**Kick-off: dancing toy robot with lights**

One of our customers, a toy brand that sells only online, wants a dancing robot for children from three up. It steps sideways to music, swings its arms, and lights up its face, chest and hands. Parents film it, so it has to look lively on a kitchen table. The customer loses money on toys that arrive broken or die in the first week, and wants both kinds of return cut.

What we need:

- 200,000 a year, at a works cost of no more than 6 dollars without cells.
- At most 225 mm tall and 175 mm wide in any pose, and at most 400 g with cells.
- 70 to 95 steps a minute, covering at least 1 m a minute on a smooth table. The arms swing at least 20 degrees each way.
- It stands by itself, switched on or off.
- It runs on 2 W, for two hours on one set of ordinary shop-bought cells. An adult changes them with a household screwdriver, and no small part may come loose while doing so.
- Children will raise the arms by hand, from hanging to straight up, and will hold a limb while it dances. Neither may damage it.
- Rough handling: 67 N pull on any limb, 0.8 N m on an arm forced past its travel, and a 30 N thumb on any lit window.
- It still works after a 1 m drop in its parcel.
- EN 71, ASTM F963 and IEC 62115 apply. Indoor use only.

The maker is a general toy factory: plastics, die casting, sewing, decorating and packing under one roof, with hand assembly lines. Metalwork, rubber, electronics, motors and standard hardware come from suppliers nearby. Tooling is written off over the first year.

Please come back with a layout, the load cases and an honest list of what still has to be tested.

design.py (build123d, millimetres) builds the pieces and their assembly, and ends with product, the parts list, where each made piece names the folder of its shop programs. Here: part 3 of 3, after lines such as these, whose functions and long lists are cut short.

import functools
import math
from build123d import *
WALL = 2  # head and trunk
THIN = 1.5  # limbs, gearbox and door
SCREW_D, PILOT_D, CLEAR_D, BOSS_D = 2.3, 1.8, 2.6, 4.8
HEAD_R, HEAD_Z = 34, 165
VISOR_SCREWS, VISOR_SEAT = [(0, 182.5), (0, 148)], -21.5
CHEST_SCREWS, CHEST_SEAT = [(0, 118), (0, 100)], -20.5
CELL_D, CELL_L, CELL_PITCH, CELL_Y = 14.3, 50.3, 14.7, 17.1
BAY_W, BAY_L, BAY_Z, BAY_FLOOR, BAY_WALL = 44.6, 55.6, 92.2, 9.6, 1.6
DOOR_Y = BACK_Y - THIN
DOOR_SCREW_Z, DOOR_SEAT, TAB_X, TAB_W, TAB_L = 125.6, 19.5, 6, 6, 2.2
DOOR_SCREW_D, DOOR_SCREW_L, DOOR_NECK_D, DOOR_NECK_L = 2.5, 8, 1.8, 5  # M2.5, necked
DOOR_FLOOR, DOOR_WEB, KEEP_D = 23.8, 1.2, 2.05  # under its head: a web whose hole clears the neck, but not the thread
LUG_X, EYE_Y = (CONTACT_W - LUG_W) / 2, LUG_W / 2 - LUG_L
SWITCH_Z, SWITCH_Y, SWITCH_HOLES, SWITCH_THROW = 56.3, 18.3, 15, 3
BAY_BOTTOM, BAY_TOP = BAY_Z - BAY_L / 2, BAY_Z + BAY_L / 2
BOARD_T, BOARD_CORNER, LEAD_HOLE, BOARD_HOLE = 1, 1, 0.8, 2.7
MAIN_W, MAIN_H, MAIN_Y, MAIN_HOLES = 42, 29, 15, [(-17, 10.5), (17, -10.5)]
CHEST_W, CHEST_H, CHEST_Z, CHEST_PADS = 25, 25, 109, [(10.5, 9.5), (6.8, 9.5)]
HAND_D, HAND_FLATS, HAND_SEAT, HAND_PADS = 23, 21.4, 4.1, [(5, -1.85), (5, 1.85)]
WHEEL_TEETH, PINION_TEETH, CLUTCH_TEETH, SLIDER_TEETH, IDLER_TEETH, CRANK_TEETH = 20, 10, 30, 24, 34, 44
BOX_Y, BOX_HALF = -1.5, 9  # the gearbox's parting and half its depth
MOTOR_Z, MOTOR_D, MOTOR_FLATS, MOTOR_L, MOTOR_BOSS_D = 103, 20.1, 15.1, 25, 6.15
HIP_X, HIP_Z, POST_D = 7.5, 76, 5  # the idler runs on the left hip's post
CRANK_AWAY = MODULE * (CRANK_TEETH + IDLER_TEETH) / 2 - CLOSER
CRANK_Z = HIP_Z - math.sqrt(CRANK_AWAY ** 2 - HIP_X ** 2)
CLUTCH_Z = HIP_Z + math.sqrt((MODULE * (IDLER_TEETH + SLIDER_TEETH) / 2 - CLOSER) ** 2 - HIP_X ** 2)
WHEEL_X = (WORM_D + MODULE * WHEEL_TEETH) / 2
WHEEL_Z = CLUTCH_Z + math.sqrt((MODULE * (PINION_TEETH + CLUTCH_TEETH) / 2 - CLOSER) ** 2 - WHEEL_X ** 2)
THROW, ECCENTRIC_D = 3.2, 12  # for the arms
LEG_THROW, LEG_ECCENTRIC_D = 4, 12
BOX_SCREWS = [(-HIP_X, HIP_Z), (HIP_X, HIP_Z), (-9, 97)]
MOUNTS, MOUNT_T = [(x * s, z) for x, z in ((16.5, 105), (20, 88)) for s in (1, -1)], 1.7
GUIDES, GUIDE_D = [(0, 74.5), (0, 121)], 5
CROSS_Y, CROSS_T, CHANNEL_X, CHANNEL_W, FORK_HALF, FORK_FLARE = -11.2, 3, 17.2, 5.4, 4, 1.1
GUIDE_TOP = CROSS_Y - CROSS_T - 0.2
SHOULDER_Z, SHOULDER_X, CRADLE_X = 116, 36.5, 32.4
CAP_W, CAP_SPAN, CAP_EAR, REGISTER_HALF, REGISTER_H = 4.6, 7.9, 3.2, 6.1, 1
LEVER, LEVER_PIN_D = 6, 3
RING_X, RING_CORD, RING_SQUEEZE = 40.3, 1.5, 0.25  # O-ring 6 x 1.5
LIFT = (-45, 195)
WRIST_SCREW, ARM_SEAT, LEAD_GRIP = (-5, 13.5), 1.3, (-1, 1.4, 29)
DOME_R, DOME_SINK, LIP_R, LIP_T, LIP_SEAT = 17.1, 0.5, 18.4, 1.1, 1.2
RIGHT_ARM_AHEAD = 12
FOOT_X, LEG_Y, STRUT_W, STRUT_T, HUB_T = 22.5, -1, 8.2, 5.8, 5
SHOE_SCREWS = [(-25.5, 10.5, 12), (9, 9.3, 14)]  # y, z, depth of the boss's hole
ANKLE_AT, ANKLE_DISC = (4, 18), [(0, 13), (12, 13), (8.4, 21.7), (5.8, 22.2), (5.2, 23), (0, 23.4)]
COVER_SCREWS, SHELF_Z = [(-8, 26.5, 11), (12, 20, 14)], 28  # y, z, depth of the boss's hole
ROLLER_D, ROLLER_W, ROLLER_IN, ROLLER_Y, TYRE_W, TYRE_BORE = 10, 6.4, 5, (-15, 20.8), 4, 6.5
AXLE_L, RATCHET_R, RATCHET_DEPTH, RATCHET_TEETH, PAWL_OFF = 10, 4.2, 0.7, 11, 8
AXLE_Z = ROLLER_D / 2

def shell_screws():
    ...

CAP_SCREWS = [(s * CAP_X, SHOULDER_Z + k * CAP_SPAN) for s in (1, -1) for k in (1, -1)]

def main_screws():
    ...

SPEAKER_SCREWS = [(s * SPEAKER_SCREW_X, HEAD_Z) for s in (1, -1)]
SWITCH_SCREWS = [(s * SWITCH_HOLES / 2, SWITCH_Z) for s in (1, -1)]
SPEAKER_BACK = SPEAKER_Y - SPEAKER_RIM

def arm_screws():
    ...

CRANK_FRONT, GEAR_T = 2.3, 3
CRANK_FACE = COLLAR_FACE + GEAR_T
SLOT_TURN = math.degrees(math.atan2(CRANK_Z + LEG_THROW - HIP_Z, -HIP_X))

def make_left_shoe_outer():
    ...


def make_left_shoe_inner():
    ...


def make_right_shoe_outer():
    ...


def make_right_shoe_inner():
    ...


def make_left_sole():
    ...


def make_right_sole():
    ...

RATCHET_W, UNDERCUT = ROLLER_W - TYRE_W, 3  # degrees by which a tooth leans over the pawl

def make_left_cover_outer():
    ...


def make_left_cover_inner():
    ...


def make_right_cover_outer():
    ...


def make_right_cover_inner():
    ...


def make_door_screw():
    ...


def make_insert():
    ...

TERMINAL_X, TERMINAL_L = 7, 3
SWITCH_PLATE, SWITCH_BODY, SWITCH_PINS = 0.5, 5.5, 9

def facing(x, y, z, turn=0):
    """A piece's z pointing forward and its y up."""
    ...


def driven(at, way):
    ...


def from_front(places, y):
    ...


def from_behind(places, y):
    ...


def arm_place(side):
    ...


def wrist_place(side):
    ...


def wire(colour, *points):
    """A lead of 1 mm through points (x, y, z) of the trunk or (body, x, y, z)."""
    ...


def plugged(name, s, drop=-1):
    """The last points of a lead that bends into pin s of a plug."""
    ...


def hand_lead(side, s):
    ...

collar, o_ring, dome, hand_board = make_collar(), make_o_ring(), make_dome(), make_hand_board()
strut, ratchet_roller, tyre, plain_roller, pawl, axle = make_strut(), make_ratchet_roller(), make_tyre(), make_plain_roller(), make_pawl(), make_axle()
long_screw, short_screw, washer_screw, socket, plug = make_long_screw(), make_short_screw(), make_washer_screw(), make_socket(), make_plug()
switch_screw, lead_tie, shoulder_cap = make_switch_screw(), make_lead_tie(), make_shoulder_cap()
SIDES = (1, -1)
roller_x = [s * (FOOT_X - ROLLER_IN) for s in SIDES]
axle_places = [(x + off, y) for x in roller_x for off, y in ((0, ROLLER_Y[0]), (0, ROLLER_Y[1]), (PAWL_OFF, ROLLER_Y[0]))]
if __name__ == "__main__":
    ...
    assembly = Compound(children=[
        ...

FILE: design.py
        *[wrist_place(s) * Pos(0, 0, HAND_SEAT + BOARD_T) * Rot(180, 0, 0) * hand_board for s in SIDES],  # Hand board
        *[wrist_place(s) * Pos(LEAD_GRIP[0], s * LEAD_GRIP[1], LEAD_GRIP[2] - 0.6) * lead_tie for s in SIDES],  # Lead tie
        *[Pos(s * HIP_X, LEG_Y, HIP_Z) * Rot(0, 0, 90 - 90 * s) * strut for s in SIDES],  # Leg strut
        Pos(FOOT_X, 0, 0) * make_left_shoe_outer(),  # Left shoe outer-1
        Pos(FOOT_X, 0, 0) * make_left_shoe_inner(),  # Left shoe inner-1
        Pos(-FOOT_X, 0, 0) * make_right_shoe_outer(),  # Right shoe outer-1
        Pos(-FOOT_X, 0, 0) * make_right_shoe_inner(),  # Right shoe inner-1
        Pos(FOOT_X, 0, 0) * make_left_sole(),  # Left sole-1
        Pos(-FOOT_X, 0, 0) * make_right_sole(),  # Right sole-1
        Pos(FOOT_X, 0, 0) * make_left_cover_outer(),  # Left cover outer-1
        Pos(FOOT_X, 0, 0) * make_left_cover_inner(),  # Left cover inner-1
        Pos(-FOOT_X, 0, 0) * make_right_cover_outer(),  # Right cover outer-1
        Pos(-FOOT_X, 0, 0) * make_right_cover_inner(),  # Right cover inner-1
        *[facing(x, ROLLER_Y[0], AXLE_Z) * ratchet_roller for x in roller_x],  # Ratchet roller
        *[facing(x, ROLLER_Y[0], AXLE_Z) * Pos(0, 0, RATCHET_W - ROLLER_W / 2) * tyre for x in roller_x],  # Tyre
        *[facing(x, ROLLER_Y[1], AXLE_Z) * plain_roller for x in roller_x],  # Plain roller
        *[facing(x + PAWL_OFF, ROLLER_Y[0], AXLE_Z) * pawl for x in roller_x],  # Pawl
        *[facing(x, y + AXLE_L / 2, AXLE_Z) * axle for x, y in axle_places],  # Axle
        *[place * long_screw for place in from_behind(shell_screws(), WALL)],  # Shell screw
        *[place * long_screw for place in from_front(BOX_SCREWS, BOX_Y - BOX_HALF) + from_front(MOUNTS, BOX_Y)],  # Gearbox screw
        *[driven((s * (FOOT_X - THIN), y, z), (s, 0, 0)) * long_screw for s in SIDES for y, z, _ in SHOE_SCREWS],  # Shoe screw
        *[driven((s * (FOOT_X - THIN), y, z), (s, 0, 0)) * long_screw for s in SIDES for y, z, _ in COVER_SCREWS],  # Cover screw
        *[arm_place(s) * driven((s * x, ARM_SEAT, z), (0, -1, 0)) * short_screw for s in SIDES for x, z, _ in arm_screws()],  # Arm screw
        *[place * short_screw for place in from_front(main_screws(), MAIN_Y - BOARD_T) + from_behind(CHEST_SCREWS, CHEST_SEAT + BOARD_T)],  # Board screw
        *[place * switch_screw for place in from_front(SWITCH_SCREWS, SWITCH_Y - SWITCH_PLATE)],  # Switch screw
        *[place * long_screw for place in from_front(CAP_SCREWS, -CAP_EAR)],  # Cap screw
        driven((0, DOOR_SEAT, DOOR_SCREW_Z), (0, -1, 0)) * make_insert(),  # Door insert-1
        driven((0, DOOR_FLOOR, DOOR_SCREW_Z), (0, -1, 0)) * make_door_screw(),  # Door screw-1
        *[place * washer_screw for place in from_front(GUIDES, GUIDE_TOP) + from_front(SPEAKER_SCREWS, SPEAKER_BACK) + from_behind(VISOR_SCREWS, VISOR_SEAT)],  # Washer screw
    ])

    def made(name, material, finish, **more):
        return {name: {"folder": name.lower().replace(" ", "_"), "material": material, "finish": finish, **more}}

    def each(name, *numbers):
        return [f"{name}-{n}" for n in numbers]

    def put(copies, way, travel):
        return {"put": [copies] if isinstance(copies, str) else copies, "from": list(way), "travel": travel}

    AHEAD, BEHIND, ABOVE, BELOW = (0, -1, 0), (0, 1, 0), (0, 0, 1), (0, 0, -1)
    LIMBS = [(1, 1, "left", "Left"), (2, -1, "right", "Right")]
    sockets, plugs = (each(kind.title(), 1, 2, 3) + [f"{use} {kind}-1" for use in ("Supply", "Motor", "Speaker")] for kind in ("socket", "plug"))
    hip_swing = math.degrees(math.asin(LEG_THROW / CRANK_AWAY))
    hip_middle, hip_apart = (math.degrees(math.atan2(CRANK_Z - HIP_Z - drop, -HIP_X)) - SLOT_TURN for drop in (0, LEG_THROW))
    stride = round(2 * (HIP_Z - AXLE_Z) * math.sin(math.radians(hip_apart)) - 2 * math.pi * ROLLER_D / RATCHET_TEETH)  # less a tooth of each ratchet
    arm_swing = math.ceil(10 * math.degrees(math.asin(THROW / LEVER))) / 10

    def leg_steps(n, s, side, Side):
        rollers = [{"group": f"{side} {name}", "steps": [{"put": [f"{piece}-{n}"]}, *([put(f"Tyre-{n}", AHEAD, 8)] if k == 2 else []), put(f"Axle-{3 * n - k}", BEHIND, 14)]}
                   for name, piece, k in (("front roller", "Ratchet roller", 2), ("rear roller", "Plain roller", 1), ("pawl", "Pawl", 0))]
        return [*rollers, {"group": f"{side} sole", "steps": [{"put": [f"{Side} sole-1"]}, *(put("@" + r["group"], ABOVE, 15) for r in rollers)]},
                {"group": f"{side} leg", "steps": [
                    {"put": [f"{Side} shoe outer-1"]}, put(f"Leg strut-{n}", (-s, 0, 0), 20), put(f"@{side} sole", (-s, 0, 0), 25),
                    put(f"{Side} shoe inner-1", (-s, 0, 0), 25), put(each("Shoe screw", 2 * n - 1, 2 * n), (-s, 0, 0), 25),
                    put(f"{Side} cover outer-1", (s, 0, 0), 30), put(f"{Side} cover inner-1", (-s, 0, 0), 30), put(each("Cover screw", 2 * n - 1, 2 * n), (-s, 0, 0), 30)]}]

    def arm_steps(n, s, side, Side):
        open_side = [0, -math.cos(math.radians(RIGHT_ARM_AHEAD * (s < 0))), math.sin(math.radians(RIGHT_ARM_AHEAD * (s < 0)))]
        # The friction ring is slipped over the plug of the hand's finished lead, which is then laid through the collar's slit.
        return [{"group": f"{side} collar", "steps": [{"put": [f"Shoulder collar-{n}"]}, put(f"Friction ring-{n}", (s, 0, 0), 6)]},
                {"group": f"{side} arm", "steps": [
                    {"put": [f"{Side} arm rear-1"]}, put(f"@{side} collar", open_side, 20), put([f"Hand board-{n}", f"Lead tie-{n}", f"Dome-{n}"], open_side, 25),
                    put(f"{Side} arm front-1", open_side, 25), put(each("Arm screw", 2 * n - 1, 2 * n), [-v for v in open_side], 25)]}]

    def pair(name, *points, drop=-1):
        return [wire(colour, *((x + s * apart, y, z) for x, y, z, apart in points), *plugged(name, s, drop)) for s, colour in ((1, "red"), (-1, "black"))]

    pad_x, pad_apart, pad_z = (CHEST_PADS[0][0] + CHEST_PADS[1][0]) / 2, (CHEST_PADS[0][0] - CHEST_PADS[1][0]) / 2, CHEST_Z + CHEST_PADS[0][1]
    lug_x, lug_y, pin_y = CELL_PITCH + LUG_X, BAY_FLOOR + EYE_Y, SWITCH_Y - SWITCH_PINS + 1

    product = {
        "name": "Cool Dance Robot, a side-stepping toy with lights and music",
        "yearly": 200000,
        "pieces": {
            **{k: v for name in ("Rear shell", "Front shell", "Battery door", "Left arm front", "Left arm rear", "Right arm front", "Right arm rear",
                                 "Left cover outer", "Left cover inner", "Right cover outer", "Right cover inner") for k, v in made(name, "ABS", "white plastic").items()},
            **{k: v for name in ("Gearbox rear", "Gearbox front", "Cross piece", "Shoulder cap", "Leg strut", "Left sole", "Right sole",
                                 "Left shoe outer", "Left shoe inner", "Right shoe outer", "Right shoe inner") for k, v in made(name, "ABS", "black plastic").items()},
            **{k: v for name in ("Visor", "Chest lens", "Ear cap") for k, v in made(name, "PS", "#1c35b0 plastic").items()},  # clear, and dyed this blue: light passes
            # Worm and clutch run as unlike pairs, acetal on nylon. Teeth, dogs, shafts, eccentrics, guides and collars get silicone grease; the friction rings stay dry.
            **made("Worm wheel", "PA6", "white plastic"), **made("Clutch pinion", "PA6", "white plastic"),
            **{k: v for name in ("Worm", "Clutch gear", "Idler gear", "Crank gear", "Arm eccentric", "Shoulder collar", "Ratchet roller", "Plain roller", "Pawl")
               for k, v in made(name, "acetal (POM)", "white plastic").items()},
            **made("Dome", "PC", "clear"), **made("Tyre", "TPE", "grey rubber"),
            **made("Bridge contact", "steel DC01", "nickel", set=True), **made("End contact", "steel DC01", "nickel", set=True),
            **made("Cell spring", "spring steel", "nickel"), **made("Clutch spring", "spring steel", "steel"),
            **made("Clutch shaft", "cold-heading steel C10C", "nickel"), **made("Crank shaft", "cold-heading steel C10C", "nickel"),
            **made("Main board", "FR4", "green plastic"), **made("Chest board", "FR4", "green plastic"), **made("Hand board", "FR4", "green plastic"),
            "Motor": {"bought": "DC motor size 130 with knurled shaft, 4.5 V 0.3 A, 9000 rpm at 0.9 mN m", "finish": "zinc steel", "material": "steel", "grams": 17},
            "Motor shaft": {"bought": "DC motor size 130 with knurled shaft, 4.5 V 0.3 A, 9000 rpm at 0.9 mN m", "finish": "steel", "material": "steel", "grams": 0.8},
            "Switch": {"bought": "slide switch SS12F15, 50 V 0.5 A", "finish": "nickel", "material": "steel", "grams": 1},
            "Switch knob": {"bought": "slide switch SS12F15, 50 V 0.5 A", "finish": "black plastic", "material": "PA6", "grams": 0.2},
            "Speaker": {"bought": "speaker 27 mm, 8 ohm 0.5 W", "finish": "dark green plastic", "material": "ABS", "grams": 5},
            **{name: {"bought": bought, "finish": "white plastic", "material": "PA6", "grams": grams} for name, bought, grams in (
                ("Socket", "JST B2B-PH-K socket, 2 pins, 2 A", 0.2), ("Plug", "JST PHR-2 plug, 2 pins, 2 A", 0.2),
                ("Supply socket", "JST B2B-XH-A socket, 2 pins, 3 A", 0.3), ("Supply plug", "JST XHP-2 plug, 2 pins, 3 A", 0.3),
                ("Motor socket", "JST B2B-EH-A socket, 2 pins, 3 A", 0.2), ("Motor plug", "JST EHR-2 plug, 2 pins, 3 A", 0.2),
                ("Speaker socket", "JST B2B-ZR socket, 2 pins, 1 A", 0.1), ("Speaker plug", "JST ZHR-2 plug, 2 pins, 1 A", 0.1))},
            "Lead tie": {"bought": "cable tie 2.5 mm", "finish": "white plastic", "material": "PA6", "grams": 0.1},
            "Cell": {"bought": "CELL AA", "grams": 23}, "Friction ring": {"bought": "ORING 6x1.5"}, "Axle": {"bought": "ISO2338 2x10"}, "Wheel shaft": {"bought": "ISO2338 2x16"},
            **{f"{name} screw": {"bought": "TAPPING 2.3x8"} for name in ("Shell", "Gearbox", "Shoe", "Cover", "Cap")},
            **{f"{name} screw": {"bought": "TAPPING 2.3x6"} for name in ("Arm", "Board")}, "Switch screw": {"bought": "TAPPING 2x6"},
            "Door insert": {"bought": "INSERT M2.5x4"},
            "Door screw": {"bought": "captive pan-head screw M2.5 x 8, necked to 1.8", "finish": "zinc steel", "material": "steel", "grams": 0.4,
                           "threads": [{"male": True, "d": DOOR_SCREW_D, "pitch": 0.45, "from": [0, 0, -DOOR_NECK_L], "to": [0, 0, -DOOR_SCREW_L]}]},
            "Washer screw": {"bought": "washer-head tapping screw 2.3 x 5", "finish": "zinc steel", "material": "steel", "grams": 0.4,
                             "threads": [{"male": True, "d": SCREW_D, "pitch": -1, "from": [0, 0, 0], "to": [0, 0, -5]}]},
        },
        "bodies": {
            "trunk": ["Rear shell-1"], "knob": ["Switch knob-1"], "rotor": ["Motor shaft-1", "Worm-1"], "wheel": ["Worm wheel-1"],
            "clutch": ["Clutch shaft-1", "Clutch gear-1", "Clutch pinion-1", "Clutch spring-1"],  # under overload the pinion backs off and slips
            "idler": ["Idler gear-1"], "crank": ["Crank shaft-1", "Crank gear-1", "Arm eccentric-1"], "cross piece": ["Cross piece-1"],
            **{k: v for n, s, side, Side in LIMBS for k, v in {
                f"{side} collar": [f"Shoulder collar-{n}", f"Friction ring-{n}"],
                f"{side} arm": [f"{Side} arm front-1", f"{Side} arm rear-1", f"Dome-{n}", f"Hand board-{n}", f"Lead tie-{n}", *each("Arm screw", 2 * n - 1, 2 * n)],
                f"{side} leg": [f"Leg strut-{n}", f"{Side} sole-1", *(f"{Side} {name} {half}-1" for name in ("shoe", "cover") for half in ("outer", "inner")), *each("Axle", 3 * n - 2, 3 * n - 1, 3 * n),
                                *(copy for name in ("Shoe", "Cover") for copy in each(f"{name} screw", 2 * n - 1, 2 * n))],
                f"{side} front roller": [f"Ratchet roller-{n}", f"Tyre-{n}"], f"{side} rear roller": [f"Plain roller-{n}"], f"{side} pawl": [f"Pawl-{n}"]}.items()},
        },
        "joins": [
            ["Worm-1", "Motor shaft-1", "press"], ["Clutch gear-1", "Clutch shaft-1", "press"],
            ["Crank gear-1", "Crank shaft-1", "press"], ["Arm eccentric-1", "Crank shaft-1", "press"],
            *([f"Tyre-{n}", f"Ratchet roller-{n}", "press"] for n in (1, 2)),
            ["Cell spring-1", "Bridge contact-1", "solder"], ["Cell spring-2", "Bridge contact-2", "solder"], ["Cell spring-3", "End contact-1", "solder"],
            *([f"{name} contact-{n}", "Rear shell-1", "stake"] for name in ("Bridge", "End") for n in (1, 2)),  # their tabs are bent over behind the bay's floor
            ["Door insert-1", "Rear shell-1", "press"],
            *([copy, "Main board-1", "solder"] for copy in sockets),
            *([*mates, "press"] for mates in zip(plugs, sockets)),  # a friction latch that a finger undoes
        ],
        "joints": [
            {"name": "crank", "type": "hinge", "on": "trunk", "moves": "crank", "at": [0, BOX_Y, CRANK_Z], "axis": [0, 1, 0]},
            {"name": "idler", "type": "hinge", "on": "trunk", "moves": "idler", "at": [HIP_X, BOX_Y - CRANK_FACE + GEAR_T / 2, HIP_Z], "axis": [0, 1, 0]},
            {"name": "clutch", "type": "hinge", "on": "trunk", "moves": "clutch", "at": [0, BOX_Y, CLUTCH_Z], "axis": [0, 1, 0]},
            {"name": "worm wheel", "type": "hinge", "on": "trunk", "moves": "wheel", "at": [WHEEL_X, BOX_Y, WHEEL_Z], "axis": [0, 1, 0]},
            {"name": "motor", "type": "hinge", "on": "trunk", "moves": "rotor", "at": [0, BOX_Y, MOTOR_Z], "axis": [0, 0, 1]},
            {"name": "cross piece", "type": "slide", "on": "trunk", "moves": "cross piece", "at": [0, CROSS_Y - CROSS_T / 2, (GUIDES[0][1] + GUIDES[1][1]) / 2], "axis": [0, 0, 1], "range": [-THROW, THROW]},
            {"name": "switch", "type": "slide", "on": "trunk", "moves": "knob", "at": [0, SWITCH_Y - 2, SWITCH_Z], "axis": [1, 0, 0], "range": [0, SWITCH_THROW], "holds_by": ["Switch-1", "Switch knob-1"]},
            *(joint for n, s, side, Side in LIMBS for joint in (
                # The hips turn about fore-and-aft axes, close together in the belly: the feet sway to one side, part, sway to the other and close.
                {"name": f"{side} hip", "type": "hinge", "on": "trunk", "moves": f"{side} leg", "at": [s * HIP_X, LEG_Y, HIP_Z], "axis": [0, -s, 0],
                 "range": [math.floor(10 * (hip_middle - hip_swing)) / 10, math.ceil(10 * (hip_middle + hip_swing)) / 10]},
                # The linkage's play takes about 6 degrees off each end of the arms' swing.
                {"name": f"{side} shoulder", "type": "hinge", "on": "trunk", "moves": f"{side} collar", "at": [s * (CRADLE_X + 1), 0, SHOULDER_Z], "axis": [-1, 0, 0],
                 "range": [-arm_swing, arm_swing]},
                {"name": f"{side} arm lift", "type": "hinge", "on": f"{side} collar", "moves": f"{side} arm", "at": [s * RING_X, 0, SHOULDER_Z], "axis": [-1, 0, 0],
                 "range": [end - RIGHT_ARM_AHEAD * (s < 0) for end in LIFT], "holds_by": [f"Friction ring-{n}", f"{Side} arm front-1"]},
                *({"name": f"{side} {name}", "type": "hinge", "on": f"{side} leg", "moves": f"{side} {name}", "at": [x, y, AXLE_Z], "axis": [0, -1, 0], **({"range": [-28, 3]} if name == "pawl" else {})}
                  for name, (x, y) in zip(("front roller", "rear roller", "pawl"), axle_places[3 * n - 3:])))),
        ],
        "stops": [{"joint": f"{side} arm lift", "at": end - RIGHT_ARM_AHEAD * (s < 0), "between": [f"{Side} arm {half}-1", "Rear shell-1"]} for n, s, side, Side in LIMBS for end, half in zip(LIFT, ("rear", "front"))]
                 + [{"joint": "switch", "at": end, "between": ["Switch knob-1", "Switch-1"]} for end in (0, SWITCH_THROW)],
        "couples": [
            {"follows": "idler", "drive": "crank", "ratio": -CRANK_TEETH / IDLER_TEETH, "between": ["Idler gear-1", "Crank gear-1"]},
            {"follows": "clutch", "drive": "idler", "ratio": -IDLER_TEETH / SLIDER_TEETH, "between": ["Clutch pinion-1", "Idler gear-1"]},
            {"follows": "worm wheel", "drive": "clutch", "ratio": -CLUTCH_TEETH / PINION_TEETH, "between": ["Worm wheel-1", "Clutch gear-1"]},
            {"follows": "motor", "drive": "worm wheel", "ratio": -WHEEL_TEETH, "between": ["Worm-1", "Worm wheel-1"]},
        ],
        "loops": [
            {"type": "slot", "between": ["cross piece", "crank"], "at": [THROW, CROSS_Y - CROSS_T / 2, CRANK_Z], "axis": [0, 1, 0], "along": [1, 0, 0]},
            *(loop for n, s, side, Side in LIMBS for loop in (
                {"type": "slot", "between": [f"{side} leg", "crank"], "at": [0, LEG_Y - s * 1.3, CRANK_Z + LEG_THROW], "axis": [0, 1, 0], "along": [-s * HIP_X, 0, CRANK_Z + LEG_THROW - HIP_Z]},
                {"type": "slot", "between": ["cross piece", f"{side} collar"], "at": [s * (CHANNEL_X + 3.3), -s * LEVER, SHOULDER_Z], "axis": [1, 0, 0], "along": [0, 1, 0]})),
        ],
        # The pawls let the front rollers turn one way only, so each parting and closing of the feet carries it a step to its right.
        # The motor is wired to turn the crank anticlockwise, seen from the front: the trunk then leans over the foot that holds.
        "rolls": {"along": [1, 0, 0], "wheels": [[f"{side} {end} roller", f"{piece}-{n}"] for n, s, side, Side in LIMBS for end, piece in (("front", "Tyre"), ("rear", "Plain roller"))]},
        "followers": [{"joint": f"{side} pawl", "between": [f"Pawl-{n}", f"Ratchet roller-{n}"], "toward": 1} for n, s, side, Side in LIMBS],
        # 0.9 mN m at 9000 rpm through 110:1 and a greased worm's losses; the clutch slips at 0.04 N m in grease, and at 0.055 when dry.
        "drives": [{"joint": "crank", "by": ["Motor-1", "Motor shaft-1"], "rated": 0.03, "peak": 0.06, "speed": 490}],
        "tools": [{"on": f"Dome-{n}", "at": list((wrist_place(s) * Pos(0, 0, DOME_SINK - DOME_R)).position), "payload_kg": 0} for n, s, side, Side in LIMBS],  # the hands carry only their lamps
        # One rail: 4.5 V from three AA cells, 0.5 A running, through the slide switch (the only stop) and a resettable fuse. Q1, not the switch, switches the 1 A of the motor's start.
        # Supply plug: switch and minus contact. Motor plug: transistor Q1, with diode, 100 nF and a resettable fuse of its own, which holds 0.35 A and opens at a stall.
        # Speaker plug: transistor Q3, 0.35 A at its peaks.
        # Hand plugs: transistor Q2, 25 mA each, a pair through each shoulder collar. Chest plug: the same, 15 mA, with a loop that lets the shells part. There are no brakes or sensors.
        "cables": [
            wire("red", (-lug_x, lug_y, BAY_BOTTOM), (-lug_x, lug_y + 0.4, BAY_BOTTOM - 3), (-17.3, 8.6, 57.5), (-12, pin_y, 54.5), (-6.5, pin_y, 51.8), (-2, pin_y, 51.8), (0, pin_y, SWITCH_Z - 2), (0, pin_y, SWITCH_Z - 0.8)),
            wire("red", (3.2, pin_y, SWITCH_Z), (6, pin_y, SWITCH_Z), (13, pin_y, SWITCH_Z), (21, 10, 58), (25.6, 7.5, 62.5), (23.5, 5.5, 72), (24.5, 5.5, 87), (21, 5.5, 105), (15.5, 5.5, 113),
                 (14.2, 5.8, 120), (12.6, 9.5, 125.5), (5, 11, 131.5), (-4, 5, 141), *plugged("supply", 1)),
            wire("black", (lug_x, lug_y, BAY_TOP), (lug_x, lug_y + 0.4, BAY_TOP + 2.5), (15.5, 10, 126.3), (10, 12.2, 128.3), (3, 12.2, 131.8), (-6.5, 5.5, 141), *plugged("supply", -1)),
            *pair("motor", (0, BOX_Y, MOTOR_Z + MOTOR_L + TERMINAL_L, TERMINAL_X), (0, BOX_Y, 134, TERMINAL_X), (0, -0.5, 143, 2)),
            *pair("speaker", (0, SPEAKER_BACK - 0.8, HEAD_Z + 10, 4), (0, SPEAKER_BACK - 2, HEAD_Z + 10.7, 4), (1, 17.3, 179, 3.3), (3, 14, 182, 2.2), (5, 9, 183, 1), (6.5, 2, 182, 1), (9.3, -4, 179.5, 0.7), (14.3, -4, 176.6, 0.7), drop=0.1),
            *pair("chest", (pad_x, CHEST_SEAT + BOARD_T, pad_z, pad_apart), (pad_x, CHEST_SEAT + BOARD_T + 0.7, pad_z + 0.1, pad_apart), (pad_x + 0.7, -16.6, 123, 1), (8.8, -15.4, 131, 0.7),
                  (8.5, -14.5, 138, 0.7), (9.5, -19.5, 146, 0.7), (10, -20, 152, 0.7), (10, -15.5, 154.5, 0.7), (9.5, -11.5, 150.5, 0.7), (8.5, -9, 144.5, 0.7), (7.5, -3.5, 143.5, 1)),
            *(hand_lead(side, s) for side in SIDES for s in SIDES),
        ],
        "order": [
            *(step for limb in LIMBS for step in leg_steps(*limb) + arm_steps(*limb)),
            {"group": "crank", "steps": [{"put": ["Crank shaft-1"]}, put("Crank gear-1", AHEAD, 25)]},
            {"group": "motor", "steps": [{"put": ["Motor-1", "Motor shaft-1"]}, put("Worm-1", BELOW, 12)]},
            {"group": "gearbox", "steps": [
                {"put": ["Gearbox rear-1"]}, put("@crank", AHEAD, 25), put("Idler gear-1", AHEAD, 25), put("@right leg", AHEAD, 70), put("@left leg", AHEAD, 70),
                put("Clutch shaft-1", AHEAD, 25), put("Clutch spring-1", AHEAD, 25), put("Clutch pinion-1", AHEAD, 25), put("@motor", AHEAD, 25), put("Wheel shaft-1", AHEAD, 25),
                put("Worm wheel-1", AHEAD, 25), put("Clutch gear-1", AHEAD, 15), put("Gearbox front-1", AHEAD, 20), put(each("Gearbox screw", 1, 2, 3), AHEAD, 12),
                put("Arm eccentric-1", AHEAD, 15), put("Cross piece-1", AHEAD, 30), put(each("Washer screw", 1, 2), AHEAD, 10)]},
            {"group": "main board", "steps": [{"put": ["Main board-1"]}, put(sockets, AHEAD, 8)]},
            {"group": "face", "steps": [
                {"put": ["Front shell-1"]}, put(["Visor-1", "Chest lens-1"], BEHIND, 40), put("Chest board-1", BEHIND, 30),
                put(each("Washer screw", 5, 6) + each("Board screw", 3, 4), BEHIND, 30)]},
            {"group": "top bridge", "steps": [{"put": ["Bridge contact-1"]}, put("Cell spring-1", BELOW, 8)]},
            {"group": "bottom bridge", "steps": [{"put": ["Bridge contact-2"]}, put("Cell spring-2", ABOVE, 8)]},
            {"group": "minus contact", "steps": [{"put": ["End contact-1"]}, put("Cell spring-3", BELOW, 8)]},
            {"put": ["Rear shell-1"]}, put("Door insert-1", BEHIND, 12), put("@top bridge", BEHIND, 20), put("@bottom bridge", BEHIND, 20), put("@minus contact", BEHIND, 20), put("End contact-2", BEHIND, 20),
            put(["Switch-1", "Switch knob-1"], AHEAD, 35), put("Speaker-1", AHEAD, 30), put(each("Switch screw", 1, 2) + each("Washer screw", 3, 4), AHEAD, 35),
            put("@main board", AHEAD, 25), put(each("Board screw", 1, 2), AHEAD, 25),
            put("@gearbox", AHEAD, 60), put(each("Gearbox screw", 4, 5, 6, 7), AHEAD, 25),
            *(step for n, s, side, Side in LIMBS for step in (put(f"@{side} arm", AHEAD, 40), put(f"Shoulder cap-{n}", AHEAD, 20), put(each("Cap screw", 2 * n - 1, 2 * n), AHEAD, 20))),
            put(plugs, AHEAD, 20), put(each("Ear cap", 1, 2), AHEAD, 20),
            put("@face", AHEAD, 40), put(each("Shell screw", *range(1, 7)), BEHIND, 40), put(each("Cell", 1, 2, 3), BEHIND, 20),
            {"put": ["Battery door-1"], "path": [[0, 0.5, 2.6], [0, 20, 0]], "turn": {"at": [0, DOOR_Y, BAY_BOTTOM - BAY_WALL], "axis": [-1, 0, 0], "angle": 12}}, put("Door screw-1", BEHIND, 12),
        ],
        "show": [
            {"move": {"switch": SWITCH_THROW}, "seconds": 0.3}, {"light": True, "seconds": 0.3},
            {"move": {"crank": -1080, "roll": -3 * stride}, "seconds": 2.4, "steady": True},
            {"move": {"right arm lift": 150, "left arm lift": 40}, "seconds": 1}, {"move": {"crank": -1800, "roll": -5 * stride}, "seconds": 1.6, "steady": True},
            {"move": {"right arm lift": 0, "left arm lift": 0}, "seconds": 0.8},
        ],
        "spec": {"grams": 300, "size": [157, None, 200], "volts": 4.5, "watts": 2,
                 "work": [{"drive": "crank", "by": "motor", "out": "left shoulder", "travel": 50, "newtons": 5, "rated": 30},
                          {"drive": "crank", "by": "motor", "out": "left hip", "travel": 23, "newtons": 45, "rated": 30}],
                 "loads": [{"on": "Left cover outer-1", "newtons": 15, "way": [-1, 0, 0], "at": [FOOT_X + ANKLE_DISC[-1][1], *ANKLE_AT]}, {"joint": "left arm lift", "newton_metres": 0.8}]},
    }
